We supply thin-film equipment to university and small industrial laboratories, which have neither floor space nor three-phase power.
They need a bench-top microwave plasma CVD tube furnace; pump, gas supply and program controller are already on their benches.

1. Volume is 200 a year. Works cost is to stay under USD 3,000.
2. It takes flat samples up to 40 x 18 mm and 40 g.
3. It holds a sample at 900 °C for hours at 100 to 1000 Pa with plasma over it, and at 1000 °C for hours at room pressure.
4. The process tube is 50 mm outside, the size for which customers stock seals.
5. Gases are argon, nitrogen, oxygen and dilute hydrogen or methane, supplied at 0.2 bar over room pressure. Flow is set by hand from 20 to 200 sccm of argon.
6. Connections: 1/4 inch gas tube, 12.7 mm pump tube, KF16 vacuum gauge, 6.35 mm thermocouple sheath.
7. The controller reads type K, sends 4 to 20 mA, supplies 24 V and has an alarm contact. An alarm must stop the heating even if the power regulator has failed fully on.
8. Supply is one 120 V, 60 Hz, 15 A socket.
9. Microwave leakage is at most 5 mW/cm² at 50 mm from any surface. No microwaves may run with any opening to the chamber or tube open.
10. It stands within 600 mm wide, 850 mm deep and 500 mm high, cables apart, and weighs at most 32 kg, so that two people can lift it.
11. One person changes a sample with hand tools in ten minutes, leaving heater and insulation in place. Worn insulation is replaced without opening the electrical housing.

# The design

**One source for heat and plasma**

The socket settles the power. A 15 A circuit should carry only 12 A for three hours or more, so I rate the input at 12 A x 120 V = 1440 W. The cost limit settles the source: a 950 W, 2.45 GHz oven magnetron with its capacitor and diode, all made in large numbers, and a plain transformer wound for them. An industrial microwave head would take too much of the USD 3,000.

The magnetron has to heat the sample and also strike the plasma. One long absorbing sleeve round the tube would heat well, but it would screen the gas. I use two silicon carbide rings, each 30 long with a 54 bore, and leave 40 between them over the sample. The field enters there.

The tube must pass microwaves and stand oxygen and heat, so it is quartz, 50 x 44. Under vacuum its hoop stress is 0.1 MPa x 50 / (2 x 3) = 0.83 MPa. That is small, but hot quartz creeps, so I limit it to 1000 °C under vacuum.

**Which way the tube lies**

A vertical tube fails on height: 420 of tube and 122 of gas fittings beyond its mouth make 542 against 500. A tube leaving through the side fails on width: 520 of cabinet and 305 outside it make 825 against 600. So the tube runs front to back.

A tube open at both ends would need a cold end at the front too: 365 + 2 x 305 = 975 deep, against 850. I therefore close the tube inside the cavity and bring everything out at the rear. The price is that samples are loaded from behind.

Gas must then be led to the closed end. A 3 mm lance in the gas head slips into a quartz injector, which runs above the sample to the dome, and the gas returns over the boat. Injector, baffles and tray are fused into one sled, so pulling the injector brings out the sample. The alumina boat is 46 x 22 inside. The thermocouple runs under the tray with 3.7 clear.

**Keeping microwaves in at the port**

An empty metal pipe of 64.9 bore cuts off at about 175.7 / 64.9 = 2.7 GHz, so 2.45 GHz would die out along it. The quartz tube lowers that limit, and the thermocouple's sheath removes it, because pipe and sheath form a coaxial line, which has no cut-off. Three rings in the choke tube form traps with pockets 32 deep, close to the free-space quarter wave of 30.6. A slit collet earths the sheath where it leaves the cap. I estimate 43 dB at 2.45 GHz but only 28 dB at 2.40, and both depend on where the sheath lies. This must be measured, and the pockets retuned if too much gets out.

The choke tube is welded to a sleeve in the rear wall and to the flange collar. A perforated guard surrounds it.

**The door**

Insulation has to come out without opening the electrics, so the 360 x 196 cavity has a full-size front door. A straight quarter-wave channel would make the door some 12 thicker than my folded one, which is 19 deep with a slotted lip of 10. A 0.5 polyester film on the sealing plate lands on the front frame and keeps steel off steel.

Two hooks work three switches. Two break the supply; the third blows the fuse if the door opens with the primary switch stuck. A fourth switch, on the collar, opens before the gas cap is 1 mm off its stop.

**Control at low power**

A thyristor module sets the transformer's supply from the 4 to 20 mA signal. If the cathode heater were a winding on that transformer, it would cool whenever the power was turned down. It gets its own 3.4 V, 10 A transformer, fed ahead of the module. The controller's alarm contact and the cap switch lie in the coil circuit of a separate power relay, so a shorted thyristor can't keep the heat on.

One fan blows through the magnetron's fins, and an air guide takes that air on into the cavity. A slot in the duct feeds the transformer. The module's heat sink sits outside, in the stream of a 60 mm fan.

**Seals and valve**

Two O-rings hold the tube. A coned spacer squeezes the 4 mm cord to 3.1, or 22%, when three M5 screws draw the cap to its stop; with the cap off they are slack and the tube slides out. Atmosphere pushes the closed tube toward the cap with 0.1 x π/4 x 50² = 196 N, so a 2 mm PTFE ring parts quartz from steel.

A plain tapered needle would make low flow depend on the clearance in its seat. Mine is straight, in a close PCTFE seat, with a V notch that meters. The M6 x 0.75 stem gives eight turns. I estimate 10 sccm at one and a half turns and 250 at four.

**Making 200 a year**

Cavity, front frame, waveguide and door are stainless 304 sheet, cut or punched and bent without dedicated dies, then welded. Thin folded sheet, 0.61 to 1.52 for most of the body, also serves the mass limit better than a frame with panels. The rear panel does need press tools, for its 20 deep bulge and sunken vents, and the wrap is pressed too. That is a cost I accept.

Base and plinth are galvanised. The inner fan's ducts are printed in flame-retardant ABS, because moulds would not pay at this volume. All the hot zone's insulation is milled from one 40 mm ceramic fibre board, which sets both the layers and the gap between the rings. Gas fittings are turned, milled or sawn from tube, in 304 and, at the valve, 316. Quartz is worked on the glass lathe or cut from plate.

I buy the magnetron, filament transformer, capacitor, diode, outer fan, inner fan's motor, thyristor module, switches, cut-outs, gauge, thermocouple, O-rings and fasteners.

**Putting it together**

The body is welded first, with the port and its traps. Base, plinth and control panel follow. The cemented hot zone goes in through the front and stands between beads in the cavity's floor; then come door and switches. The guard, cap switch and outer fan are fitted at the rear. Transformers, capacitor, magnetron, air guide and inner fan go in from the open side and top, then the heat sink and module outside, and the wrap closes the cabinet. Last come tube, seals, sled, gas head, brace, thermocouple and gauge.

**Check against the brief**

One change required below is not yet in the model: it lacks the cover over the gas head's four joints that stops the microwaves when removed.

1. Volume: the processes suit 200 a year, but capacity isn't shown until the hours per machine are worked out. Cost: not costed; parts and hours must be priced against USD 3,000 before release. Magnetron, sheet work and printed ducts serve it; the press tools work against it.
2. Sample size: met, with 46 x 22 inside the boat for 40 x 18. Load: not shown. In the tube the tray lies on the bore, but once drawn it hangs on the injector, whose bending at the 5.6 neck must be worked out.
3. Temperature and plasma: to be tested, with the 11 A transformer from point 8. Limits are 1000 °C under vacuum and 1100 °C lasting at room pressure. Gas in the bare tube behind the jacket may glow too and take power from the sample; if it does, a metal screen must be added there.
4. Tube: met, 50.
5. Gases: the wetted materials are chosen for them; the thermocouple sheath's life in hot methane is still to be tested. Flow: to be tested; estimated 10 to 250 sccm.
6. Connections: met, all four: 1/4 inch compression fitting, 12.7 stub, KF16 flange and 6.35 coupling.
7. Controller signals: met for type K, 4 to 20 mA and alarm contact; the buyer must confirm 0.2 A at 24 V. Alarm stop: met by the circuit, to be proved on the first machine.
8. Supply: not yet shown. The plain sum of all branches, 11 A for heating and 1 A for the rest, is exactly the 12 A that a 15 A circuit should carry for three hours or more. A 12 A transformer would bring the sum to 13 A, so mine is wound to draw at most 12 - 1 = 11 A, which costs about a twelfth of the heating power; that limit must hold with the winding's tolerance and at high mains voltage, and the current is still to be measured.
9. Leakage: to be tested, at door and port. Interlocks: provided at door and gas cap, to be tested; missed at the gas head's small openings for probe, gauge, pump and gas, which have no switch. Their bores of 10 at most are far too narrow for 2.45 GHz when empty, but a half-drawn probe can lead microwaves out. Before release all four joints must get a cover that closes only when they are made up, and whose removal stops the microwaves; that adds a step to the sample change. Still to be worked out are its shape round the customer's pump and gas lines, how a loose joint keeps it from closing, and the place of its switch, in series with the cap switch.
10. Size: met with the door shut, at 520 wide, 740 deep from door handle to gas nut, and 430 high to the gauge plug. The open door, which only work on the insulation needs, takes it to about 640 wide and 1115 deep; the buyer must say whether working room may exceed 600 x 850. Mass: my budget was 24 kg, but the pieces add up to about 27.4 and wire and cord to 0.6. That 28 kg is within 32; to be weighed. The cover from point 9 comes on top, with 850 - 740 = 110 of depth and 32 - 28 = 4 kg left for it.
11. Sample change: to be timed. The cover from point 9 comes off and the probe is drawn, then the brace screw and three cap screws free the gas head. Drawing the probe needs about 635 clear behind the rear wall, which raises point 10's question about working room, and the gas and pump lines must flex. Insulation: met, through the door once the tube is out; lifted over the beads, it takes 181 of the opening's 196 height.

Cooling is also only an estimate, to be worked out before release. Cut-outs on magnetron, cavity and winding guard it until the first machine is measured.

design.py (build123d, millimetres) builds the pieces and their assembly, and ends with product, the parts list, where each made piece names the folder of its shop programs. Its other words: bodies: what moves as one, the first standing still; joins: how the copies of a body hold; joints: a tree, each at 0 in the pose drawn; after: joints that move first; holds_by: the pair that keeps a setting, or hand, or load; stops: copies that meet at the end of a range; followers: pushed along until they touch; springs: their two ends; order: each copy with the way it comes from, and how far; show: about six seconds of the product at work; comes_out: pulls right out; yearly: how many are made in a year; spec: the ratings, loads, sizes and flows of such a product; drives: what moves each axis; tools: tool points with their payload; harnesses: wires and cables with their ends, holds and runs, cut to length. Part 1 of 6:

FILE: design.py
"""Microwave plasma CVD tube furnace, 50 mm tube. The rear wall lies at y = 0 and faces -y; the door faces +y."""
from collections import namedtuple
from math import asin, copysign, cos, degrees, radians, sin, sqrt, tan

from build123d import *


PAIR = (-1, 1)

# Sheet gauges
T_WRAP, T_SKIN, T_FRAME, T_BASE, T_BRACKET, T_SEAT, T_PLATE = 0.61, 0.76, 0.91, 1.21, 1.52, 1.9, 3.04

# Threads; core is the tap drill, root the relief behind an outside thread
Thread = namedtuple("Thread", "d pitch core root")
M2, M3, M4, M5, M6 = Thread(2, 0.4, 1.6, 1.3), Thread(3, 0.5, 2.5, 2.2), Thread(4, 0.7, 3.3, 2.9), Thread(5, 0.8, 4.2, 3.7), Thread(6, 1, 5, 4.4)
STEM_THREAD, BONNET_THREAD, PORT_THREAD = Thread(6, 0.75, 5.2, 4.6), Thread(12, 1, 11, 10.4), Thread(14, 1, 13, 12.4)
UNION_THREAD, JACK_THREAD = Thread(11.1, 1.27, 9.9, 9.3), Thread(2.85, 0.635, 2.3, 2)  # 7/16-20 UNF, and the D-sub's 4-40 UNC

# Holes for tapping screws 4.2 and 2.9, and for M4 and M3
PILOT, CLEAR, PILOT_S, CLEAR_S = 3.2, 4.5, 2.2, 3.4
COLLAR_H = 0.9  # drawn collars, tapped M4
ROD_D, ROD_TAP_L = 9.525, 12  # 3/8 inch rod, and the M4 thread in its end
STUD_HOLE, STUD_HOLE_S, WELD_NUT_HOLE, WELD_NUT_H = 4.1, 3.1, 6, 3.5  # for weld studs M4 and M3, and weld nuts DIN 929 M4
CLINCH_HOLE, CLINCH_SHANK, CLINCH_D, CLINCH_H = 5.4, 0.9, 7.9, 2  # self-clinching nuts M4
WASHER_T, WIDE_WASHER_T = {M3: 0.5, M4: 0.8, M5: 1}, 1.6  # ISO 7089, and DIN 7349 for M4
NUT_FLATS, NUT_H, STIFF_NUT_H = {M3: 5.5, M4: 7}, {M3: 2.4, M4: 3.2}, {M3: 4, M4: 5}  # ISO 4032 and ISO 10511

# Cabinet
WIDTH, DEPTH, HEIGHT = 520, 365, 320
BASE_Z = 42
DECK_Z = BASE_Z + T_BASE
HALF_IN, TOP_IN = WIDTH / 2 - T_WRAP, HEIGHT - T_WRAP
WRAP_R, TOP_LIP, SIDE_LIP = 3, 9, 11
TOP_LIP_END, SIDE_LIP_END, MITRE_GAP = 9, 6, 2.5  # where the lips end short of the corner
CROWN_L, CROWN_W, CROWN_R, CROWN_H, CROWN_Y = 410, 240, 16, 0.8, 187
WRAP_SCREWS = [(-213, 315), (167, 315), (-253, 49.5), (253, 49.5)]  # x, z
PANEL_FOOT_Z, BASE_REAR_H, BASE_SIDE_H = 56.5, 32.5, 14
BASE_SCREW = (-244, 69)  # x, z
BASE_SLOT_L, BASE_SLOT_W, BASE_SLOT_R = 26, 5, 2.4
BAY_SLOTS, EXHAUST_PITCH = [(-227 + 10 * k, 328) for k in range(8)], 20  # x, y
EXHAUST_SLOTS = [(55 + 2 * EXHAUST_PITCH * i, 70 + EXHAUST_PITCH * k) for i in range(5) for k in range(12)]  # x, y
SPARE_HOLES = [(181, 66), (204, 297.5)]  # x, z
FRAME_FLANGE, FRAME_WINDOW_W, FRAME_WINDOW_H, FRAME_WINDOW_Z = 14, 50, 215, 182
FRAME_SCREWS = [(x, DEPTH - 8) for x in (-225, 0, 225)]  # x, y
CLIP_W, CLIP_FOOT, CLIP_JOGGLE, CLIP_GRIP, CLIP_REACH, CLIP_FLARE = 180, 12, 2, 5, 8, 1
TOP_CLIP_X, SIDE_CLIP_Z = 125, 180
VENT_L, VENT_W, VENT_R, VENT_SINK, VENT_SLOT, VENT_PITCH = 31, 8.6, 4, 1, 4, 37
TOP_VENTS = [(x, 306.5) for x in (-181, *(19 + k * VENT_PITCH for k in range(6)))]  # x, z
SIDE_VENTS = [(244, 124 + k * VENT_PITCH) for k in range(5)]  # x, z
GRILLE, GRILLE_W, GRILLE_H, GRILLE_RISE = (-192.5, 147), 109, 120, 1.5
GRILLE_D, GRILLE_PITCH, GRILLE_COUNT = 5, (9, 4.3), (11, 25)
# Raised grille, rib along the foot, two locating dimples, seat round the upper spare hole: width, height, corner, rise, x, z
PANEL_FORMS = [(GRILLE_W, GRILLE_H, 6, GRILLE_RISE, *GRILLE), (490, 5, 2.4, 1, 0, PANEL_FOOT_Z + 4.5), (8, 8, 3.9, 1.2, 236, 294), (6, 5, 2.4, 0.6, 245, 291.5),
               (8, 8, 3.9, 0.6, *SPARE_HOLES[1])]

# Plinth
FOOT_H = 5
PLINTH_W, PLINTH_Y0, PLINTH_Y1, PLINTH_LIP = 503, 13, 350, 15
PLINTH_VENTS = [(74 + k * VENT_PITCH, 22) for k in range(6)]  # y, z
PLINTH_SCREWS = [(s * 244, y) for s, front in zip(PAIR, (333, 305)) for y in (30, front)]  # x, y
FEET = [(x, y) for x in (-215, 215) for y in (50, 315)]  # x, y
TAB_X, TAB_FOOT, TAB_TOP, TAB_SCREW_Z, TAB_W, TAB_HOOK = 173, 14, 30, 21, 18, 12
PLINTH_HOLE = (-216, 19)  # x, z
CLINCH_ROOM = CLINCH_D + 0.7  # in the plinth's lip, under two of the transformer's nuts

# Cavity and rear bulge, both centred on the tube
TUBE_X, TUBE_Z = 47, 187
BULGE_W, BULGE_H, BULGE_R, BULGE_DEPTH, BULGE_DRAFT, BULGE_TOP_R, BULGE_ROOT_R = 358, 194, 30, 20, 40, 8, 4
CAVITY_W, CAVITY_H, CAVITY_FLANGE, ROOF_FLANGE, DUCT_FLANGE = 360, 196, 10, 16.5, 12
CAVITY_Y0, CAVITY_Y1 = T_SKIN, DEPTH - T_FRAME
BAY_X = TUBE_X - CAVITY_W / 2 - T_SKIN  # the cavity wall's face toward the electrics
ROOF_Z = TUBE_Z + CAVITY_H / 2 + T_SKIN
HOT_Y = 150  # middle of the hot zone and of the waveguide

# Microwave supply
MAINS_VOLTS, MAINS_HZ, MAINS_AMPS, PRIMARY_AMPS = 120, 60, 12, 11
SECONDARY_VOLTS, SECONDARY_AMPS, HEATER_VOLTS, HEATER_AMPS, CATHODE_AMPS = 2100, 0.6, 3.4, 10, 0.41
CONTROLLER_AMPS, MOTOR_AMPS, LAMP_AMPS, FILAMENT_AMPS, LIMIT_AMPS = 0.15, 0.25, 0.17, 0.33, 0.05
GUIDE_W, GUIDE_H, GUIDE_L, GUIDE_Z, ANTENNA_GAP = 80, 38, 90, 125, 26
MAGNETRON_X = BAY_X - GUIDE_L + ANTENNA_GAP
SEAT_Z = GUIDE_Z + GUIDE_H / 2 + T_SEAT
SEAT_W, SEAT_LAP, ANTENNA_HOLE = 120, 4, 20
GASKET_D, GASKET_T, GASKET_ROOM = 33, 1.5, 1.1  # free thickness, and the magnetron's recess: 27% of squeeze
MAGNETRON_HOLES = [(x, y) for x in (-17.5, 17.5) for y in (-52, 52)]
YOKE, YOKE_H, YOKE_T, YOKE_EAR_W, YOKE_EAR_L, MAGNETRON_CUTOUT_Z = 80, 58, 1.5, 48, 116, 30
FILTER_BOX, FILTER_WALL, CATHODE_Z = 70, 1, YOKE_H + 20
CATHODE_TABS = [(x, 53, CATHODE_Z) for x in (-6, 6)]
MICA_L, MICA_H, MICA_T, MICA_PITCH = 108, 54, 0.5, 94
AIR_GUIDE_W, AIR_GUIDE_H, AIR_GUIDE_LAP, AIR_GUIDE_PLAY, AIR_FLOOR_LIP = 105, 47, 4, 0.3, 10
AIR_GUIDE_Y, AIR_GUIDE_Z = HOT_Y + YOKE / 2 + AIR_GUIDE_PLAY, SEAT_Z + YOKE_H + AIR_GUIDE_PLAY + T_FRAME
AIR_FLANGE, AIR_FLANGE_H, AIR_STUDS, AIR_STUD_RISE = (13, 88), 14, (21, 80), 7.5  # along the wall from the guide's mouth, and over its top
LAMP, LAMP_HOLE, LAMP_EAR, LAMP_FOOT = (-157, 236), 24, -22, 2  # x, y in the air guide's top; it shines through the air holes
LAMP_TABS = [(x, -17, 7) for x in (-5, 5)]
AIR_HOLE, AIR_PITCH = 3, (4, 3.5)
AIR_IN, AIR_IN_COUNT, AIR_OUT, AIR_OUT_COUNT = (240, 181.5), (24, 12), (70, 225), (26, 25)  # y, z of the two fields, which open 2000 and 4500 mm2
TRANSFORMER, TRANSFORMER_FOOT_L = (-195, 258), 100
CORE_W, CORE_LEG, CORE_STACK, WINDOW_W, WINDOW_H = 114, 38, 60, 19, 72
COIL_H, COIL_BUILD, SHUNT_H, LINER_T, LINER_L = 29, 15.5, 8, 1, 69
LINER_PLAY, COIL_PLAY, SHUNT_PLAY = 0.4, 0.25, 0.3  # a side; the varnish fills them
COIL_SEAT = LINER_PLAY + LINER_T + COIL_PLAY  # from the middle leg
SHUNT_W, SHUNT_X = WINDOW_W - LINER_PLAY - LINER_T - 2 * SHUNT_PLAY, (CORE_LEG + WINDOW_W + LINER_PLAY + LINER_T) / 2
PAPER_T, PAPER_LAP = 0.76, 8  # aramid paper round the coils in the windows, and how far it stands out of the core
CORE_Z = DECK_Z + T_SEAT + CORE_LEG / 2
SECONDARY_Z = CORE_Z + WINDOW_H - PAPER_T - COIL_H
SHUNT_Z = SECONDARY_Z - PAPER_T - SHUNT_H
PRIMARY_Z = SHUNT_Z - PAPER_T - COIL_H
PROTECTOR_L, PROTECTOR_W, PROTECTOR_H, PROTECTOR_TABS = 24, 12, 7, [(x, 10, 4) for x in (-6, 6)]
TRANSFORMER_HOLES = [(x, y) for x in (-48, 48) for y in (-42, 42)]
TRANSFORMER_NUTS = [(TRANSFORMER[0] + x, TRANSFORMER[1] + y) for x, y in TRANSFORMER_HOLES]
FILAMENT, FILAMENT_W, FILAMENT_L, FILAMENT_H, FILAMENT_TAP_L = (-85, 235), 70, 87, 39, 7  # the filament's own transformer, under the cavity
FILAMENT_HOLES = [(x, y) for x in (-27, 27) for y in (-35, 35)]
FILAMENT_SCREWS = [(FILAMENT[0] + x, FILAMENT[1] + y) for x, y in FILAMENT_HOLES]
HEATER_LEADS, FILAMENT_LEADS = [(-FILAMENT_W / 2, y, 14) for y in (-36, -31)], [(x, FILAMENT_L / 2, 20) for x in (-26, -22)]
FILAMENT_LINK, LIMIT_LINK = (-146, 335, 100), (-200, 66, 262)  # inline connectors
CAPACITOR, CAN_W, CAN_H, CAN_L = (-205, 58), 52, 33, 85
STRAP_Y, STRAP_W, STRAP_REACH, STRAP_GAP = 76, 16, 34, 0.5
DIODE = (-160, 185)  # x, y
CUTOUT_PITCH, CUTOUT_T, CUTOUT_TABS = 24, 0.5, [(0, s * 11.5, 7.4) for s in PAIR]
ROOF_CUTOUT = (-13, 192)  # x, y
STRIP, STRIP_WAYS, STRIP_PITCH, STRIP_HOLES = (-105, 90), 6, 10, 72  # mains terminal strip on the roof
STRIP_W, STRIP_H, STRIP_FOOT, STRIP_ENTRY_Z, STRIP_ENTRY_D = 20, 16, 3, 7, 5.5
EARTH_STUDS, RING_LUG_T = [(-80, 34), (-108, 18)], 0.8  # x, y: for the cord, and for the filter
TAB_BOARD_T, TAB_PITCH, TAB_L = 3, 20, 10  # the primary's two tabs, 6.3 x 0.8

# Ties that hold the wiring, each by an anchor on a stud: place, the bundle's heading in degrees, and its size
ANCHOR_H, ANCHOR_T, ANCHOR_REACH = 5, 2, 13
WALL_TIES = {"load": (52, 232, 20, 8), "motor": (88, 205, 80, 4), "rear": (165, 255, 0, 10), "front": (252, 255, 0, 15), "upper": (308, 205, -90, 15),
             "lower": (308, 150, -90, 10), "cap": (58, 122, -90, 4)}  # y, z
ROOF_TIES = {"strip": (-52, 150, 100, 11), "edge": (-112, 192, 180, 13), "earth": (-126, 34, 180, 4)}  # x, y
TRIM_Y, TRIM_L, TRIM_T = 8, 225, 1

FAN_X, FAN_Z, IMPELLER_D, IMPELLER_HUB_D, IMPELLER_L, IMPELLER_GAP = MAGNETRON_X, 142.5, 106, 30, 18, 6
BLADES, BLADE_CHORD, BLADE_ANGLE, BLADE_T = 7, 32, 30, 1.6
SHAFT_D, SHAFT_FLAT, SHAFT_PRESS = 4, 1.5, 0.04
NOSE_D, NOSE_Z, NOSE_SLIT, HUB_POCKET_D, HUB_RING_Z, HUB_RING_L, HUB_RING_T = 8, 8, 1, 22, 10, 6, 0.5
SHROUD_W, SHROUD_Z0, SHROUD_Z1, SHROUD_Y = 114, 75, 210, 44
SHROUD_WALL, SHROUD_R, THROAT_D, THROAT_WALL, THROAT_L = 2, 3, IMPELLER_D + 3, 1.5, 22
SHROUD_BOSS, SHROUD_BOSS_L, FILTER_POST_W, FILTER_POST_L = 10, 12, 8, 11
SHROUD_PEGS = [(-227, 79.5), (-153, 79.5)]  # x, z
PEG_W, PEG_H, PEG_OUT = 11, 9, 4
SHROUD_SCREW = (-168, 221)  # x, z
BRIDGE_W, BRIDGE_L, BRIDGE_HOLE, BRIDGE_PITCH, MOTOR_PITCH = 22, 135, 10, 124, 40
MOTOR_LEADS, MOTOR_LINK = [(17, -36, z) for z in (-27, -24)], (-146, 124, 250)  # where its leads leave the coil, and their inline connector
DUCT_L, DUCT_WALL, DUCT_R, DUCT_LEAD_HOLE = 40, 1.5, 40, 7
DUCT_SCREWS = [(u * 51, v * 51) for v in PAIR for u in PAIR]  # from the fan's axis
BLEED_W, BLEED_H, BLEED_Z = 64, 9, 98  # slot that blows under the waveguide at the transformer
NOZZLE_PLAY, NOZZLE_TONGUE, NOZZLE_TONGUE_T, NOZZLE_BOSS_H = 0.3, 12, 2, 9
NOZZLE_Y = SHROUD_Y + DUCT_L + NOZZLE_PLAY
NOZZLE_L = HOT_Y - YOKE / 2 - NOZZLE_PLAY - NOZZLE_Y
FILTER, FILTER_W, FILTER_H, FILTER_HOLES, FILTER_LIFT = (-206, 38), 88, 52, 76, 5
FILTER_EARTH = (32, -18.5)  # hole for the earth lead, from the board's middle

FRONT_Y, FRONT_T, FRONT_Z0, FRONT_Z1 = 392, 25, 44, 321.5
DOOR_X0, PANEL_X1 = -175, -177
HINGE_X, HINGE_Y, DOOR_SWING = 254, 381, 100
SEAL_GAP, SEAL_LAP, CHOKE_W, CHOKE_DEPTH, CHOKE_LIP = 0.5, 9, 13, 19, 10  # the lip over the channel tunes it to 2.45 GHz
SEAL_L, SEAL_H = CAVITY_W + 2 * SEAL_LAP, CAVITY_H + 2 * SEAL_LAP
PAN_L, PAN_H = SEAL_L + 2 * CHOKE_W, SEAL_H + 2 * CHOKE_W
PAN_Y = DEPTH + SEAL_GAP + CHOKE_DEPTH + T_BRACKET
PAN_X0 = TUBE_X - PAN_L / 2
CHOKE_MOUTH, CHOKE_SLOT_W, CHOKE_SLOT_Z, CHOKE_PITCH, CHOKE_SLOTS = 2, 9, 7, 24, (14, 7)
CHOKE_SPAN = [(count - 1) * CHOKE_PITCH for count in CHOKE_SLOTS]  # between the end slots, which let a screwdriver in
PAN_BORDER = 38
SCREEN_HOLE, SCREEN_PITCH, SCREEN_COUNT = 2, (4, 3.5), (49, 25)  # damps 2.45 GHz by 52 dB
CHANNEL_SCREW, COVER_NOTCH = 4.6, 9  # screws in the choke stand this far from its inner wall, behind notches in the cover
DOOR_POSTS = [(x * CHOKE_SPAN[0] / 2, z * (SEAL_H / 2 + CHANNEL_SCREW)) for x in PAIR for z in PAIR]  # from the tube's axis
DOOR_POST_D, DOOR_POST_L = 7.938, FRONT_Y - T_SKIN - PAN_Y  # 5/16 inch rod
HINGE_PIN_D, HINGE_PIN_L, HINGE_PIN_OUT, HINGE_BORE, LUG_BORE, THRUST_T, HINGE_FLOAT = 5, 14, 4.5, 5.2, 4.97, WASHER_T[M5], 0.8
LUG_EDGE, LUG_L, LUG_W, LUG_T, LUG_BOSS = 4.5, 26, 13, 4.5, 6  # the first three count from the pin
LUG_SHOULDER, HEEL_H = TUBE_X + PAN_L / 2 - HINGE_X, THRUST_T + T_PLATE
LUG_OUTLINE = [(LUG_EDGE, -LUG_W, 1), (LUG_EDGE, LUG_EDGE, 3), (-LUG_L, LUG_EDGE, 2), (-LUG_L, -LUG_W, 2)]
HEEL_OUTLINE = [(0, -LUG_W), LUG_OUTLINE[0], (LUG_EDGE, -5.5), (0.5, -5.5), (0, -9)]
LUG_Z = [TUBE_Z + s * PAN_H / 2 for s in PAIR]
BRACKET_Z = (LUG_Z[0] - LUG_T - THRUST_T - T_PLATE, LUG_Z[1] + LUG_T + HINGE_FLOAT)
BRACKET_EYE, BRACKET_THROAT, BRACKET_W, BRACKET_FRONT, BRACKET_TAIL = 10, 16, 18, 9.5, 63  # from the pin
BRACKET_X, BRACKET_SET, BRACKET_PLAY, DRIVER_HOLE = HINGE_X - BRACKET_THROAT - BRACKET_W / 2, 1.5, 0.3, 10
HINGE_SCREWS = [(BRACKET_X, y) for y in (326, 340)]  # x, y
PILLAR_X, PILLAR_Y, PILLAR_FLANGE, PILLAR_SHELF, PILLAR_NOTCH = 255.5, 316, 18, 36, 4
PILLAR_Z = (BRACKET_Z[0] + T_PLATE, BRACKET_Z[1])
HINGE_NOTCH = 42
VIEW_W, VIEW_H, VIEW_R, PANE_LAP, PANE_R, PANE_T, TAPE_T, COVER_T = 240, 110, 8, 10, 4, 3, 1, 1.5
FILM_T, FILM_INSET = SEAL_GAP, 2 * T_SKIN
HANDLE_X, HANDLE_PITCH, HANDLE_STAND, HANDLE_BEND, HANDLE_HOLE = TUBE_X - SEAL_L / 2 - CHANNEL_SCREW, CHOKE_SPAN[1], 45, 20, 10
LATCH_X, LATCH_Y, LATCH_T, LATCH_LIFT = -164.5, 375.5, 6, 5.5
HOOK_Z, HOOK_NOSE, HOOK_CATCH, HOOK_DROP, HOOK_H, HOOK_SOLE = (127, 247), 340, 350, 5, 8.5, 4.5
CATCH_PLAY = 0.2
HOOK_SLOTS, HOOK_SLOT_W, HOOK_SLOT_H = [(LATCH_X - 1, z + 4) for z in HOOK_Z], 11, 23  # x, z in the front frame
LATCH_STUD_Z, LATCH_STUD_D, LATCH_PLAY = (150, 224), 5, 0.1
STUD_SHOULDER = PAN_X0 - LATCH_X - LATCH_T / 2 - LATCH_PLAY
STUD_L = STUD_SHOULDER + LATCH_T + 2 * LATCH_PLAY
SLIDER_W, TONGUE_W, TONGUE_L, TONGUE_TAP_L = 13, 12, FRONT_Y + 0.5 - LATCH_Y, 12
KNOB_D, KNOB_H, KNOB_THREAD_L, KNOB_RELIEF = 15, 10, 9, 1.5
SPRING_Z, SPRING_L, SPRING_D, SPRING_WIRE = 262, 22, 9, 0.9
SPRING_PEG_W, SPRING_PEG_L, SPRING_SEAT_W, SPRING_SEAT_FOOT = 3, 26, 12, 14
SWITCH_X, SWITCH_T, PLUNGER_Y, MONITOR_Z, PLUNGER_OUT, PLUNGER_TRAVEL = LATCH_X - 5, 10, HOOK_CATCH - 2.8, HOOK_Z[1] + 7.5, 0.8, 2
SWITCH_HOLES = [(-0.4, -13.1), (-22.6, -2.8)]  # from the plunger's foot
CARRIER_STUDS = [(-185, 160), (-185, 214)]  # x, z
CARRIER_T, CARRIER_FOOT_T, CARRIER_FOOT_L, CARRIER_TOE, CARRIER_SLOT_W, CARRIER_SLOT_L = 6, 3, 84, 7, 6.4, 12
RAMP_W, RAMP_H, RAMP_LAND = 9, 10, 3
CARRIER_OUTLINE = [(0, -86), (0, 96), (-45, 96, 3), (-45, 34, 3), (-24, 20), (-24, -50), (-45, -62, 3), (-45, -86, 3)]

PANEL_X = (PANEL_X1 - WIDTH / 2) / 2
PANEL_NOTCH_W, PANEL_NOTCH_L, PANEL_NOTCH_PITCH = 3, 20, 38
PANEL_POSTS = [(PANEL_X + x, z) for x in (-27, 27) for z in (66, 303)]
PANEL_POST_L, BOARD_POST_D = FRONT_Y - T_SKIN - DEPTH, 6.35
BOARD_W, BOARD_H, BOARD_Z, BOARD_LIFT, BOARD_T, BOARD_HOLE = 72, 190, 198, 10, 1.6, 3.2
BOARD_HOLES = [(x, z) for x in (-31, 31) for z in (-90, 0, 90)]
DISPLAY_Z, DISPLAY_W, DISPLAY_H, DISPLAY_LAP, KEYPAD_Z = 262, 48, 18, 5, 175
ROCKER_Z, ROCKER_W, ROCKER_H, ROCKER_DEPTH = 84, 30, 11, 19  # snap-in cut-out 30 x 11
ROCKER_TABS = [(x, 0, -ROCKER_DEPTH - 4) for x in (-5, 5)]
TAIL_Z, TAIL_LOOP, TAIL_SLOT_W, TAIL_SLOT_H = 200, 16, 23, 4  # the keypad's tail passes through panel and board

# Tube and hot zone
TUBE_D, TUBE_BORE, TUBE_L, TUBE_Y = 50, 44, 420, -182
FIBRE_T, HOT_LAYERS, HOT_D, HOT_BORE = 40, 4, 155, 64  # all insulation is cut from one board
HOT_L = HOT_LAYERS * FIBRE_T
RING_L, RING_GAP = 30, FIBRE_T  # the field reaches the gas over the sample between the rings
BUSH_L = (HOT_L - RING_GAP) / 2 - RING_L
CRADLE_W, CRADLE_H, CRADLE_Y = 130, 45, [HOT_Y + s * (HOT_L - FIBRE_T) / 2 for s in PAIR]
STOP_L, STOP_W, STOP_R, STOP_H, STOP_PLAY = 32, 10, 4.5, 3, 0.3  # beads in the cavity's floor, round the cradles
RING_D, RING_BORE, HOT_BUSH_D, HOT_BUSH_BORE = HOT_BORE - 0.8, TUBE_D + 4, HOT_BORE - 0.2, TUBE_D + 3
END_CAP_BORE, END_CAP_DEPTH = TUBE_D + 4, 12

# Sled: tray, baffles and injector are one quartz weldment, which carries the boat and is drawn out by the injector
TRAY_Y0, TRAY_Y1, TRAY_W, TRAY_WAIST, TRAY_WAIST_Y, TRAY_TAPER, QUARTZ_T = -70, 200, 38, 20, (-20, 105), 12, 3
TRAY_Z = TUBE_Z - sqrt(TUBE_BORE ** 2 - TRAY_W ** 2) / 2  # its lower edges ride in the bore
TRAY_TOP, BAFFLE_W, BAFFLE_Y = TRAY_Z + QUARTZ_T, 38, (-60, -35, 192)
BOAT_L, BOAT_W, BOAT_H, BOAT_R, BOAT_WALL = 50, 26, 8, 5, 2
PIP_D, PIP_H, PIP_HOLE, PIP_PITCH = 4, 1.5, 5, 32
INJECTOR_Y, INJECTOR_L, INJECTOR_D, INJECTOR_WALL, INJECTOR_HOLE = -173, 400, 8, 1, 8.2
FUNNEL_D, FUNNEL_L, THROTTLE_D, THROTTLE_L, THROTTLE_TAPER = 12, 10, 5.6, 6, 4  # its mouth leads the lance into a close neck

# Shield and flange
SHIELD_BORE, SHIELD_L, SHIELD_GAP, SHIELD_HALF_W, SHIELD_LEAN = 71, 152.8, 0.4, 46, 6
MESH_HOLE, MESH_PITCH, MESH_ROWS, MESH_STEP, MESH_LINES = 1.8, 4, 37, 6.5, 25  # along each half, and degrees round it
SLEEVE_D, SLEEVE_RIM, SLEEVE_L, SLEEVE_HOLE = 80, 2, 22, SHIELD_BORE + 0.2
CHOKE_TUBE_D, CHOKE_TUBE_WALL = 66.675, 0.9  # 2 5/8 inch tube
TRAPS, TRAP_BORE, TRAP_WALL, TRAP_WEB, TRAP_DEPTH = 3, 52.2, 1, 2, 32  # the pocket behind each choke ring is a quarter wave deep at 2.45 GHz
CHOKE_TUBE_Y = T_SKIN + T_BRACKET + SLEEVE_RIM - BULGE_DEPTH
DOUBLER_W, DOUBLER_H, DOUBLER_R = 220, 150, 15
SHIELD_SCREWS = [(x, y) for x in (-41, 41) for y in (-30, -140)]  # from the tube's axis, y
FLANGE_D, FLANGE_T, FLANGE_GAP, CAP_Y = 84, 6, 5, -190
COLLAR_Y = CAP_Y + FLANGE_T + FLANGE_GAP
BOLT_CIRCLE, BOLT_START = 72, 30
COLLAR_BORE, GLAND_D, SPACER_L = 51, 59, 10  # quick coupling 50; its rings lie slack in the gland until the cap is drawn up
SPACER_CONE, SPACER_GAP, RING_SQUEEZED = 3.5, 1.3, 3.1  # with the cap on its stop, the spacer's cones squeeze the 4 mm rings by 22%
SPIGOT_D, SPIGOT_L, CAP_HUB_D, CAP_HOLE = GLAND_D - 0.2, 7, 66, 5.5
COLLAR_L, COLLAR_NECK_D, COLLAR_NECK_L = 44, 65, 5
SOCKET, SOCKET_PLAY = 1.5, 0.1  # depth and play of the seats that place welded pieces
CHOKE_TUBE_L = CHOKE_TUBE_Y - COLLAR_Y - COLLAR_L + SOCKET
TRAP_PITCH = (CHOKE_TUBE_L - SOCKET) / TRAPS
GLAND_L = SPIGOT_L + 2 * SPACER_GAP + SPACER_L
CAP_SWITCH_SEAT, CAP_SWITCH_T, CAP_SWITCH_PITCH, CAP_SWITCH_TAP_L, CAP_SWITCH_HOLE_L = 36.5, 6.4, 9.5, 4.5, 5.6  # the cap's interlock, on a flat of the collar
CAP_SWITCH_LEADS, COLLAR_TURN = [(x, -3, CAP_SWITCH_T / 2) for x in (-8, 0.8)], 120
SHIELD_TIES = {name: (TUBE_X + x - ANCHOR_REACH, y, 90, 4) for name, (x, y) in zip(("sleeve", "collar"), SHIELD_SCREWS)}  # x, y; for the switch's lead

# Gas head
ELBOW_Z, PROBE_Z, RISER_Y = TUBE_Z + 12, TUBE_Z - 18, -224
PIPE_D, PIPE_WALL, ELBOW_HOLE = 14.287, 1.2, 12  # 9/16 inch tube
MANIFOLD, MANIFOLD_Z, MANIFOLD_H = 22.225, 231, 30  # 7/8 inch square bar
ELBOW_L, RISER_L = CAP_Y + SOCKET - RISER_Y, MANIFOLD_Z + SOCKET - ELBOW_Z
PUMP_D, PUMP_WALL, PUMP_L, PUMP_OFF, PUMP_Z, PUMP_WAY, PUMP_BRANCH = 12.7, 1.5, 26, 2.7, 249, 8, 7.5
LANCE_D, LANCE_WALL, LANCE_OFF, LANCE_BEND, LANCE_SEAT_D, LANCE_SEAT_L = 3, 0.5, -4, 7, 3.1, 12
LANCE_WAY, LANCE_WAY_L, GAS_WAY = 2.8, 22, 2.5
LANCE_RISE, LANCE_REACH = MANIFOLD_Z + LANCE_SEAT_L - ELBOW_Z, INJECTOR_Y + FUNNEL_L + THROTTLE_L + THROTTLE_TAPER / 2 - RISER_Y - LANCE_OFF

# Needle valve; places along its stem count from the seat
VALVE_Y, VALVE_Z, VALVE_L, VALVE_W, VALVE_H, VALVE_R = -260, 251.5, 24, 20, 18, 5
NIPPLE_L = RISER_Y - MANIFOLD / 2 - VALVE_Y - VALVE_L / 2 + 2 * SOCKET
CHAMBER_D, WELL_L, INLET_OFF, OUTLET_OFF = 8, 7, -5, 1.75
GUIDE_BORE, JOURNAL_D, ORIFICE_D, ORIFICE_L, ORIFICE_PRESS = 5, 4.95, 2, 3, 0.04  # the bore that holds the seat also guides the stem; the press shuts the seat 0.03 on the needle
STEM_PLATING = 0.005  # silver, against galling
NEEDLE_D, NEEDLE_L, TAPER_L, NEEDLE_SLOPE, POINT_D, POINT_L, DISC_D, DISC_L = ORIFICE_D - 2 * STEM_PLATING, 3, 1.5, 4, 0.7, 0.6, 4.4, 1.5
NOTCH_START = 0.5  # from the disc. Argon from 0.2 bar: about 10, 30, 110 and 250 sccm at one and a half, two, three and four turns
STEM_TURNS = 7  # from where it is drawn to fully open
STEM_PITCH, STEM_D, BONNET_NECK, BONNET_THREAD_END, BONNET_END, HANDLE_OFF = STEM_THREAD.pitch, 5, 16, 29, 35, 59.5
BONNET_TAP_L, JOURNAL_END, STEM_SHOULDER, STEM_FLAT, STEM_FLAT_L = 12, 10, BONNET_END - STEM_TURNS * STEM_PITCH, 2, 7
GLAND_FLATS, GLAND_NUT_Z, GLAND_HEX_L, GLAND_NUT_L, GLAND_NOSE_D, LOCK_NUT_L = 15.875, 19.5, 14.5, 27.5, 14, 3  # 5/8 inch hexagon bar
GLAND_TAP_L, GLAND_CORE_L, GLAND_LEAD_IN, PACKING_D, FOLLOWER_L, STEM_HOLE = 10, 11.5, 1.4, 10, 4.5, 5.2
SEAL_CORD, SEAL_DEPTH, SEAL_ROOM = 1.5, 1.15, 2.2  # both of the valve's O-rings are squeezed 23% between two diameters
LEVER_D, LEVER_L, LEVER_TOP, LEVER_SEAT_D, LEVER_SEAT_END = 10.5, 40, 17.5, 5.1, 3.5
LEVER_SCREW_L, LEVER_TAP_L, LEVER_HOLE_L = 16, 17, 18.5
STEM_END = HANDLE_OFF + LEVER_SEAT_END

# Gas inlet: compression fitting for 1/4 inch tube
UNION_Y = VALVE_Y - VALVE_L / 2 + SOCKET
UNION_L, UNION_D, UNION_WAIST, UNION_FLATS, UNION_HEX, UNION_NECK = 26, 17, 14, 16, (10, 16), 18.5
UNION_WAY, UNION_CUP, UNION_CUP_L, TUBE_SEAT, TUBE_SEAT_L, CONE_D, CONE_ANGLE = 4.8, 11, 3, 6.4, 8, 8.5, 20
FERRULE_NOSE_D, FERRULE_D, FERRULE_BACK = 7.1, 9.1, 4
INLET_FLATS, INLET_NUT_Z, INLET_NUT_L, INLET_TAP_L, TUBE_HOLE = 14.287, -6, 14, 8, 6.6  # 9/16 inch hexagon bar

# Thermocouple and its port
PROBE_D, PROBE_TIP_Y, PROBE_NUT_D, PROBE_NUT_L, PROBE_TURN = 6.35, HOT_Y, 20, 20, -22
PORT_D, PORT_L, PORT_NECK, PORT_GLAND_D, PORT_GLAND_L, PROBE_TAP_L = 13, 24, 14, 9.5, 4.5, 14.5
PROBE_SEAL_ROOM, PROBE_NUT_FLOOR = 2.5, 16
COLLET_D, COLLET_RIM_D, COLLET_RIM_T, COLLET_SLIT, COLLET_ROOT = 8, 12.4, 1.2, 0.8, 1.5
COLLET_BORE, COLLET_LAND = 6.3, 1.5  # the fingers' tips spring on the sheath even with the nut slack
PROBE_NUT_Y, PROBE_GLAND_Y = CAP_Y - PORT_NECK, CAP_Y - PORT_L + PORT_GLAND_L
PROBE_HEAD_Y = PROBE_NUT_Y - PROBE_NUT_L
PROBE_NECK, PROBE_BLOCK_T, PROBE_POLES = 15, 17, 15

# Gauge, its clamp and its brace
KF_Z, KF_WEB, KF_D, KF_RIM, KF_RECESS, KF_TAPER, KF_LIP, KF_ROOT = 297, 3.9, 30, 3, 17.2, 15, 17, 34.5  # KF16
KF_RECESS_H, KF_LIP_H, KF_WEB_D, KF_SEAL, KF_CORD = 2.5, 2, 19.2, 18, 5  # its centring ring and O-ring
ADAPTOR_FOOT = MANIFOLD_Z + MANIFOLD_H - SOCKET - KF_Z
ADAPTOR_BORE, ADAPTOR_COLLAR_D, ADAPTOR_COLLAR_L, ADAPTOR_FLATS = 10, 19, 9.5, 17
CLAMP_TURN, CLAMP_H, CLAMP_PIN, CLAMP_BOLT_U, CLAMP_BOLT_V, CLAMP_LUG = -20, 15, (7, -23), 6, 25.5, 11
CLAMP_BORE, PIN_SEAT, PIN_HOLE, EYE_D, CLAMP_BOLT_L = 22, 2.98, 3.1, 6.35, 27
CLAMP_PIN_D, CLAMP_PIN_L, LINK_W, EYE_L = 3, 14, 8, 8
JAW_OUTLINE = [(1.5, 8), (7, -8), (7, -14.5, 7), (2.5, -19), (2.5, -28, 4), (12, -28, 4), (13, -18, 7), (21, -9), (21, 9), (CLAMP_LUG, 18, 7), (CLAMP_LUG, 31, 2), (1.5, 31)]
LINK_SLOT, BOLT_SLOT = (2.2, CLAMP_PIN[1] + 4.5), (6.6, CLAMP_BOLT_V - 5.5)  # width, and the place of its root
THUMB_D, THUMB_L, THUMB_BLADE, THUMB_BLADE_L, THUMB_COVE, THUMB_TAP_L = 12, 32, 2.8, 16.5, 4.76, 12
THUMB_FOOT_D, THUMB_FOOT_L, THUMB_WAIST_D, THUMB_WAIST_END, THUMB_FLARE_END = 11, 3, 7.6, 14, 18
GAUGE_Z, GAUGE_W, GAUGE_T, GAUGE_H, GAUGE_CAP_H, GAUGE_BOW, GAUGE_ARCH = 316, 43, 25, 54, 21, 1.5, 90
GAUGE_TOP = GAUGE_Z + GAUGE_H + GAUGE_CAP_H
JACK_PITCH, JACK_H, JACK_SCREW_L, PLUG_SCREWS = 25, 5, 12, [(-6.5, 24), (6.5, 24)]  # D-sub 9
SHELL_W, SHELL_T, SHELL_H, SHELL_EAR, SHELL_POCKET = 19, 15, 34, 8, 2
BRACE_SCREW, BRACE_TILT, BRACE_TOE, BRACE_KNEE, BRACE_RETURN, BEAD_D, BEAD_H = (166, 296), 7, 19, -15, 10, 26, 5
BRACE_W, BRACE_T, BRACE_BEND = 12.7, 3, 4.5  # flat bar
BRACE_REACH = (BRACE_SCREW[0] - TUBE_X) / cos(radians(BRACE_TILT))
BEAD_Z = BRACE_SCREW[1] - BRACE_REACH * sin(radians(BRACE_TILT))

# Electrics on the rear wall
THYRISTOR, THYRISTOR_PITCH, THYRISTOR_FOOT = (-85, 296), 88, 6
THYRISTOR_SCREWS = [(THYRISTOR[0] + s * THYRISTOR_PITCH / 2, THYRISTOR[1]) for s in PAIR]  # x, z
WELD_NUTS = [BRACE_SCREW, *THYRISTOR_SCREWS]  # behind the roof's flange
MODULE_L, MODULE_LOW, MODULE_HIGH, MODULE_H, MODULE_SEAM = 90, -24, 18, 40.5, 24
MODULE_POLES, MODULE_WELL = 7, 5.5  # the mains terminals lie in wells that a finger can't enter
SIGNAL_BLOCK_L, SIGNAL_BLOCK_W, SIGNAL_BLOCK_T, SIGNAL_NOSE = 22, 13, 10, 6
FAN_LINK, FAN_LINK_WAY = (-186, -31, 277), (0.85, 0, -0.5)  # the outer fan's inline connector
SINK_ENDS, SINK_MITRE, SINK_T = (-63, 54), 45, 5  # from the module's middle; the mitre clears the load cable
FIN_TIP, FIN_BACK, SINK_FACE, SINK_GROOVE = -56, 21, 48.5, -44
FIN_GAPS, FIN_T, FIN_GAP, FIN_H, FIN_STEP = 5, 1.5, 3.6, 23.5, 1.5
# Section of the heat sink, upward and outward: the module's seat, a web over the bulge's slope, and the fins
SINK_OUTLINE = [(14, 0, 0.5), (14, SINK_T, 0.5), (-9, SINK_T, 1), (-27.5, 27, 3), (-35, SINK_FACE, 0.8), (FIN_TIP, SINK_FACE), (FIN_TIP, FIN_BACK), (-29, FIN_BACK, 3), (-11.5, 0, 3)]
OUTER_FAN, OUTER_FAN_SIZE, OUTER_FAN_T, OUTER_FAN_PITCH, OUTER_FAN_EAR = (-188, -35, 238), 60, 25, 50, 4
FAN_CORNERS = [(u * OUTER_FAN_PITCH / 2, v * OUTER_FAN_PITCH / 2) for u in PAIR for v in PAIR]
GUARD_WIRE, GUARD_EYE, GUARD_RINGS = 1.5, 7, (14, 27, 40, 53)  # finger guard on the inlet
FAN_BRACKET_SCREWS = [(-203, 221), (-203, 255)]  # x, z
FAN_BRACKET_FOOT, FAN_BRACKET_EAR, FAN_NOTCH_W, FAN_NOTCH_H = 21, 6, 42, 8
CORD_HOLE, LEAD_HOLE, SUPPLY_HOLE, LOAD_HOLE = (-236, 297), (-241, 275), (-222, 278), (-152.5, 221)  # x, z
CORD_D, LEAD_D, SUPPLY_D, LOAD_D, BRAID_D = 8.5, 6.5, 7.9, 9.8, 6.5
LIMIT_HOLE, LIMIT_D, LIMIT_CABLE_D = (-196, 291), 4, 3.2
CAP_LEAD_HOLE, CAP_LEAD_NOTCH, CAP_LINK = (-75, 71.5), 14, (-164, 72, 222)  # the cap switch's lead: its hole, the notch in the base behind that, and its inline connector
# Strain relief bushes: place, hole in the panel, bore
BUSHES = {"Cord": (CORD_HOLE, 16, CORD_D), "Lead": (LEAD_HOLE, 12.7, LEAD_D), "Supply": (SUPPLY_HOLE, 16, SUPPLY_D), "Load": (LOAD_HOLE, 16, LOAD_D),
          "Limit": (LIMIT_HOLE, 9.5, LIMIT_D), "Cap": (CAP_LEAD_HOLE, 9.5, LIMIT_D)}
HOOD_SCREW, HOOD_T, HOOD_ROOF_T, HOOD_WEB_T, HOOD_REACH = (-219, 299), 3, 3, 2, 30
HOOD_TOP, HOOD_FOOT, HOOD_WEB, HOOD_TOE, HOOD_SHOULDER = 13.5, -7, 10, 30, 18  # from the cord's hole
HOOD_ROOF, HOOD_WEB_REACH = [(-10, 0), (16, 0), (14, HOOD_REACH, 3), (-4, HOOD_REACH, 3)], (4, 22)
SCREW_PAD_L, SCREW_PAD_W = 20, 6.6
SCREW_PADS = [(*WRAP_SCREWS[0], 0), (*WRAP_SCREWS[1], 0), (*HOOD_SCREW, 90)]  # x, z, turn

# The mains cord lies coiled beside the cabinet. The controller stands apart: each cable to it ends in its plug where it meets the bench
GAUGE_CABLE_D, FERRITE_L, MAINS_PLUG_D, ROUND_PLUG_D, COUPLER_T = 3.2, 28, 25, 14, 12
COUPLER_W, COUPLER_PITCH, COUPLER_LOBE = 20, 8.6, 8.2  # IEC 60320 C7
FERRITE, FERRITE_LEAN = (45, -246, 356), 14
CORD_TIE, CORD_TIE_WAY, TIE_SPAN = (-238, -37, 287.5), (-0.15, -0.65, -0.75), (CORD_D + BRAID_D) / 2
PLUG_TURN, MAINS_PLUG_TURN = 32, 180  # the plugs lie on the bench
MAINS_PLUG, READOUT_PLUG, PROBE_PLUG = (-338, 300, MAINS_PLUG_D / 2), (-96, -95, ROUND_PLUG_D / 2), (-287, -124, 4)
CORD_L, HANK, HANK_R, HANK_PITCH = 1800, (-372, 310), 100, 16  # the cord's free length, and the coil that it lies in
SIGNAL_PLUG, SUPPLY_PLUG = (-318, -143, ROUND_PLUG_D / 2), (-303, -134, COUPLER_T / 2)

X, Y, Z = Vector(1, 0, 0), Vector(0, 1, 0), Vector(0, 0, 1)
CUT = Mode.SUBTRACT
BASE = (Align.CENTER, Align.CENTER, Align.MIN)


# ---------------------------------------------------------------- features

def at(x, y, z, up=Z, along=None):
    """A place whose z axis is up and whose x axis is along."""
    return Plane((x, y, z), x_dir=along or (Y if abs(up.X) > 0.9 else X), z_dir=up).location


def on_rear(x, z, y=0):
    """A place that faces out of the rear wall: its x and y are the product's x and z."""
    return at(x, y, z, -Y)


def on_tube(y, z=TUBE_Z):
    return on_rear(TUBE_X, z, y)


def anchor_places():
    """Each anchor's place, with x along its bundle."""
    wall = {name: at(BAY_X, y, z, -X) * Rot(Z=-heading) for name, (y, z, heading, _) in WALL_TIES.items()}
    roof = {name: Pos(x, y, ROOF_Z) * Rot(Z=heading) for name, (x, y, heading, _) in ROOF_TIES.items()}
    shield = {name: at(x, y, TUBE_Z - SHIELD_GAP / 2 - T_SKIN - NUT_H[M3], -Z) * Rot(Z=heading) for name, (x, y, heading, _) in SHIELD_TIES.items()}
    return {**wall, **roof, **shield}


def anchor_studs(names):
    return [anchor_places()[name] * Pos(0, -ANCHOR_REACH) for name in names]


def roof_studs():
    """The place of each M3 stud on the roof, and the thickness that its nut clamps."""
    cutout = [(Pos(*ROOF_CUTOUT, ROOF_Z) * Pos(s * CUTOUT_PITCH / 2, 0), CUTOUT_T) for s in PAIR]
    strip = [(Pos(*STRIP, ROOF_Z) * Pos(0, s * STRIP_HOLES / 2), STRIP_FOOT) for s in PAIR]
    return cutout + strip + [(place, ANCHOR_T) for place in anchor_studs(ROOF_TIES)]


def guide_studs():
    """The places of the two M3 studs on the cavity's wall that carry the air guide."""
    return [at(BAY_X, AIR_GUIDE_Y + y, AIR_GUIDE_Z + AIR_STUD_RISE, -X) for y in AIR_STUDS]


def block(x0, x1, y0, y1, z0, z1, mode=Mode.ADD):
    with Locations(((x0 + x1) / 2, (y0 + y1) / 2, (z0 + z1) / 2)):
        Box(abs(x1 - x0), abs(y1 - y0), abs(z1 - z0), mode=mode)


def boss(d, length, *places, mode=Mode.ADD):
    with Locations(*(places or [(0, 0, 0)])):
        Cylinder(d / 2, length, align=BASE, mode=mode)


def drill(d, depth, *places):
    boss(d, depth, *places, mode=CUT)


def pierce(d, t, *places):
    """Holes right through a sheet."""
    drill(d, t + 2, *[Location(place) * Pos(Z=-1) for place in places])


def blind(d, depth, *places):
    """A hole that ends in the point of a 140 degree drill."""
    drill(d, depth, *places)
    with Locations(*(places or [(0, 0, 0)])), Locations((0, 0, depth)):
        Cone(d / 2, 0, d / 2 * tan(radians(20)), align=BASE, mode=CUT)


def outline(points, plane=Plane.XY):
    """A sketch through points (u, v), or (u, v, corner radius)."""
    with BuildSketch(plane) as sketch:
        Polygon(*[p[:2] for p in points], align=None)
        for u, v, r in (p for p in points if len(p) == 3):
            fillet(sketch.vertices().sort_by_distance((u, v, 0))[0], r)
    return sketch.sketch


def prism(points, length, plane=Plane.XY, mode=Mode.ADD):
    extrude(outline(points, plane), length, dir=plane.z_dir, mode=mode)


def pad(w, h, r, length, *places, mode=Mode.ADD):
    """A rounded rectangle, extruded from each place."""
    with BuildSketch(*[Plane(Location(p)) for p in places or [(0, 0, 0)]]) as sketch:
        RectangleRounded(w, h, r)
    extrude(sketch.sketch, length, mode=mode)


def mound(w, h, r, rise, draft=45):
    """A rounded rectangle whose walls lean in by the draft."""
    inset = rise * tan(radians(draft))
    with BuildPart() as form:
        with BuildSketch():
            RectangleRounded(w, h, r)
        with BuildSketch(Plane.XY.offset(rise)):
            RectangleRounded(w - 2 * inset, h - 2 * inset, r - inset)
        loft(ruled=True)
    add(form.part)


def hexagon(flats, z0, z1):
    """A hexagon along z with chamfered corners."""
    corner = flats / 2 / cos(radians(30)) + 0.05
    drop = (corner - flats / 2) * tan(radians(30))
    with BuildPart() as nut:
        with BuildSketch(Plane.XY.offset(z0)):
            RegularPolygon(flats / 2, 6, major_radius=False)
        extrude(amount=z1 - z0)
        turned([(0, z0), (flats / 2 - 0.05, z0), (corner, z0 + drop), (corner, z1 - drop), (flats / 2 - 0.05, z1), (0, z1)], Mode.INTERSECT)
    add(nut.part)


def turned(points, mode=Mode.ADD):
    """Revolves points (r, z) about z."""
    revolve(outline(points, Plane.XZ), Axis.Z, mode=mode)


def threaded_end(size, start, end):
    """Points (r, z) of an outside thread: its relief, two pitches wide, and the crest between its chamfers."""
    crest, root = size.d / 2, size.root / 2
    return [(root, start - round(2 * size.pitch, 1)), (root, start), (crest, start + crest - root), (crest, end - crest + root), (root, end)]

def folded(path, t, r=None):
    """The section of a sheet whose middle follows path; a third number is that bend's inside radius."""
    spots, sides = [Vector(*p[:2]) for p in path], ([], [])
    for k, spot in enumerate(spots):
        before = (spot - spots[k - 1] if k else spots[1] - spot).normalized()
        after = (spots[k + 1] - spot).normalized() if k + 1 < len(spots) else before
        mitre = Z.cross(before + after) / (1 + before.dot(after))
        turn, inside = before.cross(after).Z, path[k][2] if len(path[k]) == 3 else r or t
        for side, way in zip(sides, (1, -1)):
            p = spot + mitre * (way * t / 2)
            side.append((p.X, p.Y, inside if turn * way > 0 else inside + t) if abs(turn) > 1e-6 else (p.X, p.Y))
    return sides[1] + sides[0][::-1]


def flange(start, end, inward, up, height, t):
    """A square bend of inside radius t and its leg. start and end lie on the outside corner; the sheet runs inward from there and the leg up."""
    start, end = Vector(start), Vector(end)
    plane = Plane(start, x_dir=inward, z_dir=inward.cross(up))
    with BuildSketch(plane) as section:
        with Locations((2 * t, 2 * t)):
            Circle(2 * t)
            Circle(t, mode=CUT)
        Rectangle(2 * t, 2 * t, align=Align.MIN, mode=Mode.INTERSECT)
        with Locations((0, 2 * t)):
            Rectangle(t, height - 2 * t, align=Align.MIN)
    extrude(section.sketch, (end - start).length, dir=(end - start).normalized())


def tray(x0, x1, y0, y1, t, west=0, east=0, south=0, north=0, relief=0.3):
    """A sheet on z = 0 with flanges of these outside heights, each ending a relief short of the corner."""
    a, b, c, d = x0 + 2 * t * bool(west), x1 - 2 * t * bool(east), y0 + 2 * t * bool(south), y1 - 2 * t * bool(north)
    block(a, b, c, d, 0, t)
    a, b, c, d = a + relief * bool(west), b - relief * bool(east), c + relief * bool(south), d - relief * bool(north)
    for height, start, end, inward in ((west, (x0, c), (x0, d), X), (east, (x1, c), (x1, d), -X), (south, (a, y0), (b, y0), Y), (north, (a, y1), (b, y1), -Y)):
        if height:
            flange(start, end, inward, Z, height, t)


def row(pitch, count):
    """Evenly pitched places about 0."""
    return [(k - (count - 1) / 2) * pitch for k in range(count)]


def middle_of(spots):
    return sum((Vector(spot) for spot in spots), Vector()) / len(spots)


def field(u, v, pitch, count):
    """The middles of a staggered field of holes about (u, v); odd rows have one hole fewer."""
    return [(u + du, v + dv) for j, dv in enumerate(row(pitch[1], count[1])) for du in row(pitch[0], count[0] - j % 2)]


def emboss(w, h, r, rise, t, *places):
    """A form with walls at 45 degrees that rises along each place's z from the sheet's face; w, h and r are those of its root."""
    with BuildPart() as form:
        mound(w, h, r, rise)
    add([place * form.part for place in places])
    add([place * Pos(0, 0, -t) * form.part for place in places], mode=CUT)


def vent_slots(*places):
    """The slots in the vents' sunken pans; each place is on the sheet's inner face and looks inward."""
    with BuildSketch(*[Plane(place) for place in places]) as slots:
        SlotOverall(VENT_L - VENT_W + VENT_SLOT, VENT_SLOT)
    extrude(slots.sketch, VENT_SINK, mode=CUT)


def collars(t, *places):
    """Drawn collars, tapped M4; each place is on the face that the screw enters, and looks along the screw."""
    boss(M4.d + t, t + COLLAR_H, *places)
    drill(M4.d, t + COLLAR_H, *places)


def drawn(w, h, r, depth, draft, top_r, root_r, plate):
    """A solid with the shape of one face of a drawn sheet: a plate under z = 0 and a rounded boss on it."""
    with BuildPart() as form:
        block(*plate, -1, 0)
        mound(w, h, r, depth, draft=draft)
        fillet(form.edges().group_by(Axis.Z)[-1], top_r)
        fillet(form.faces().filter_by(Axis.Z).sort_by(Axis.Z)[1].inner_wires()[0].edges(), root_r)
    return form.part


def make_ring(d, bore, length):
    with BuildPart() as ring:
        boss(d, length)
        drill(bore, length)
    return ring.part


# ---------------------------------------------------------------- standard parts

def make_pan_screw(d, length, head_d, head_h, tapping=False):
    tip_d, tip_l = (0.2 * d, 0.8 * d) if tapping else (0.77 * d, 0.12 * d)
    with BuildPart() as screw:
        turned([(0, -length), (tip_d / 2, -length), (d / 2, tip_l - length), (d / 2, 0), (head_d / 2, 0), (head_d / 2, head_h, 0.55 * head_h), (0, head_h)])
        with Locations((0, 0, head_h)):
            Box(0.5 * head_d, 0.12 * head_d, head_h, mode=CUT)
            Box(0.12 * head_d, 0.5 * head_d, head_h, mode=CUT)
    return screw.part


def make_cap_screw(d, length, head_d, key):
    with BuildPart() as screw:
        turned([(0, -length), (d / 2 - 0.6, -length), (d / 2, 0.6 - length), (d / 2, 0), (head_d / 2, 0), (head_d / 2, 0.9 * d), (0.45 * head_d, d), (0, d)])
        with BuildSketch(Plane.XY.offset(d)):
            RegularPolygon(key / 2, 6, major_radius=False)
        extrude(amount=-0.55 * d, mode=CUT)
    return screw.part


def make_nut(size, stiff=False):
    """A stiff nut has a nylon insert in its crown."""
    crown = NUT_FLATS[size] / 2
    with BuildPart() as nut:
        hexagon(NUT_FLATS[size], 0, NUT_H[size])
        if stiff:
            turned([(0, NUT_H[size]), (0.95 * crown, NUT_H[size]), (0.8 * crown, STIFF_NUT_H[size]), (0, STIFF_NUT_H[size])])
        Hole(size.d / 2)
    return nut.part


def make_clinch_nut():
    """Its shank is pressed into the sheet under z = 0."""
    with BuildPart() as nut:
        boss(CLINCH_D, CLINCH_H)
        boss(CLINCH_HOLE, CLINCH_SHANK, (0, 0, -CLINCH_SHANK))
        Hole(M4.d / 2)
    return nut.part


def make_dowel(d, length):
    with BuildPart() as pin:
        boss(d, length)
        chamfer(pin.edges().filter_by(GeomType.CIRCLE), 0.1 * d)
    return pin.part


def make_weld_stud(d, length):
    """Projection weld screw; the origin is under its head."""
    with BuildPart() as stud:
        turned([(0, -1), (d + 1.5, -1), (d + 1.5, 0), (d / 2, 0), (d / 2, length - 0.4), (d / 2 - 0.4, length), (0, length)])
    return stud.part


def make_weld_nut():
    """DIN 929 M4; its pilot stands in the sheet's hole."""
    with BuildPart() as nut:
        hexagon(9, 0, WELD_NUT_H)
        boss(WELD_NUT_HOLE - 0.1, 0.55, (0, 0, -0.55))
        Hole(M4.d / 2)
    return nut.part


def make_o_ring(bore, cord):
    with BuildPart() as ring:
        Torus((bore + cord) / 2, cord / 2)
    return ring.part


def make_foot():
    with BuildPart() as foot:
        turned([(0, -FOOT_H), (8.4, -FOOT_H), (10, 0), (0, 0)])
    return foot.part


# ---------------------------------------------------------------- cabinet

def make_wrap():
    """Top and sides in one sheet; the origin is the middle of the top's rear edge."""
    t, half, drop = T_WRAP, WIDTH / 2, BASE_Z - HEIGHT
    with BuildPart() as wrap:
        prism(folded([(t / 2 - half, drop), (t / 2 - half, -t / 2), (half - t / 2, -t / 2), (half - t / 2, drop)], t, WRAP_R), DEPTH - t, Plane.XZ.offset(-DEPTH))
        flange((TOP_LIP_END - half, -t, 0), (half - TOP_LIP_END, -t, 0), Y, -Z, TOP_LIP, t)
        for side in PAIR:
            flange((side * half, -t, drop), (side * half, -t, -SIDE_LIP_END), Y, X * -side, SIDE_LIP, t)
            # Mitre between the top lip and the side lip
            mitre = (SIDE_LIP_END, MITRE_GAP), (SIDE_LIP_END, 0), (SIDE_LIP + 2, 0), (SIDE_LIP + 2, MITRE_GAP)
            prism([(side * (half - u - gap), 1 - u) for u, gap in mitre], t, Plane.XZ, CUT)
        # Shallow raised panel that stiffens the top
        emboss(CROWN_L, CROWN_W, CROWN_R, CROWN_H, t, Pos(0, CROWN_Y))
        drill(CLEAR, t, *[on_rear(x, z - HEIGHT) for x, z in WRAP_SCREWS])
    return wrap.part
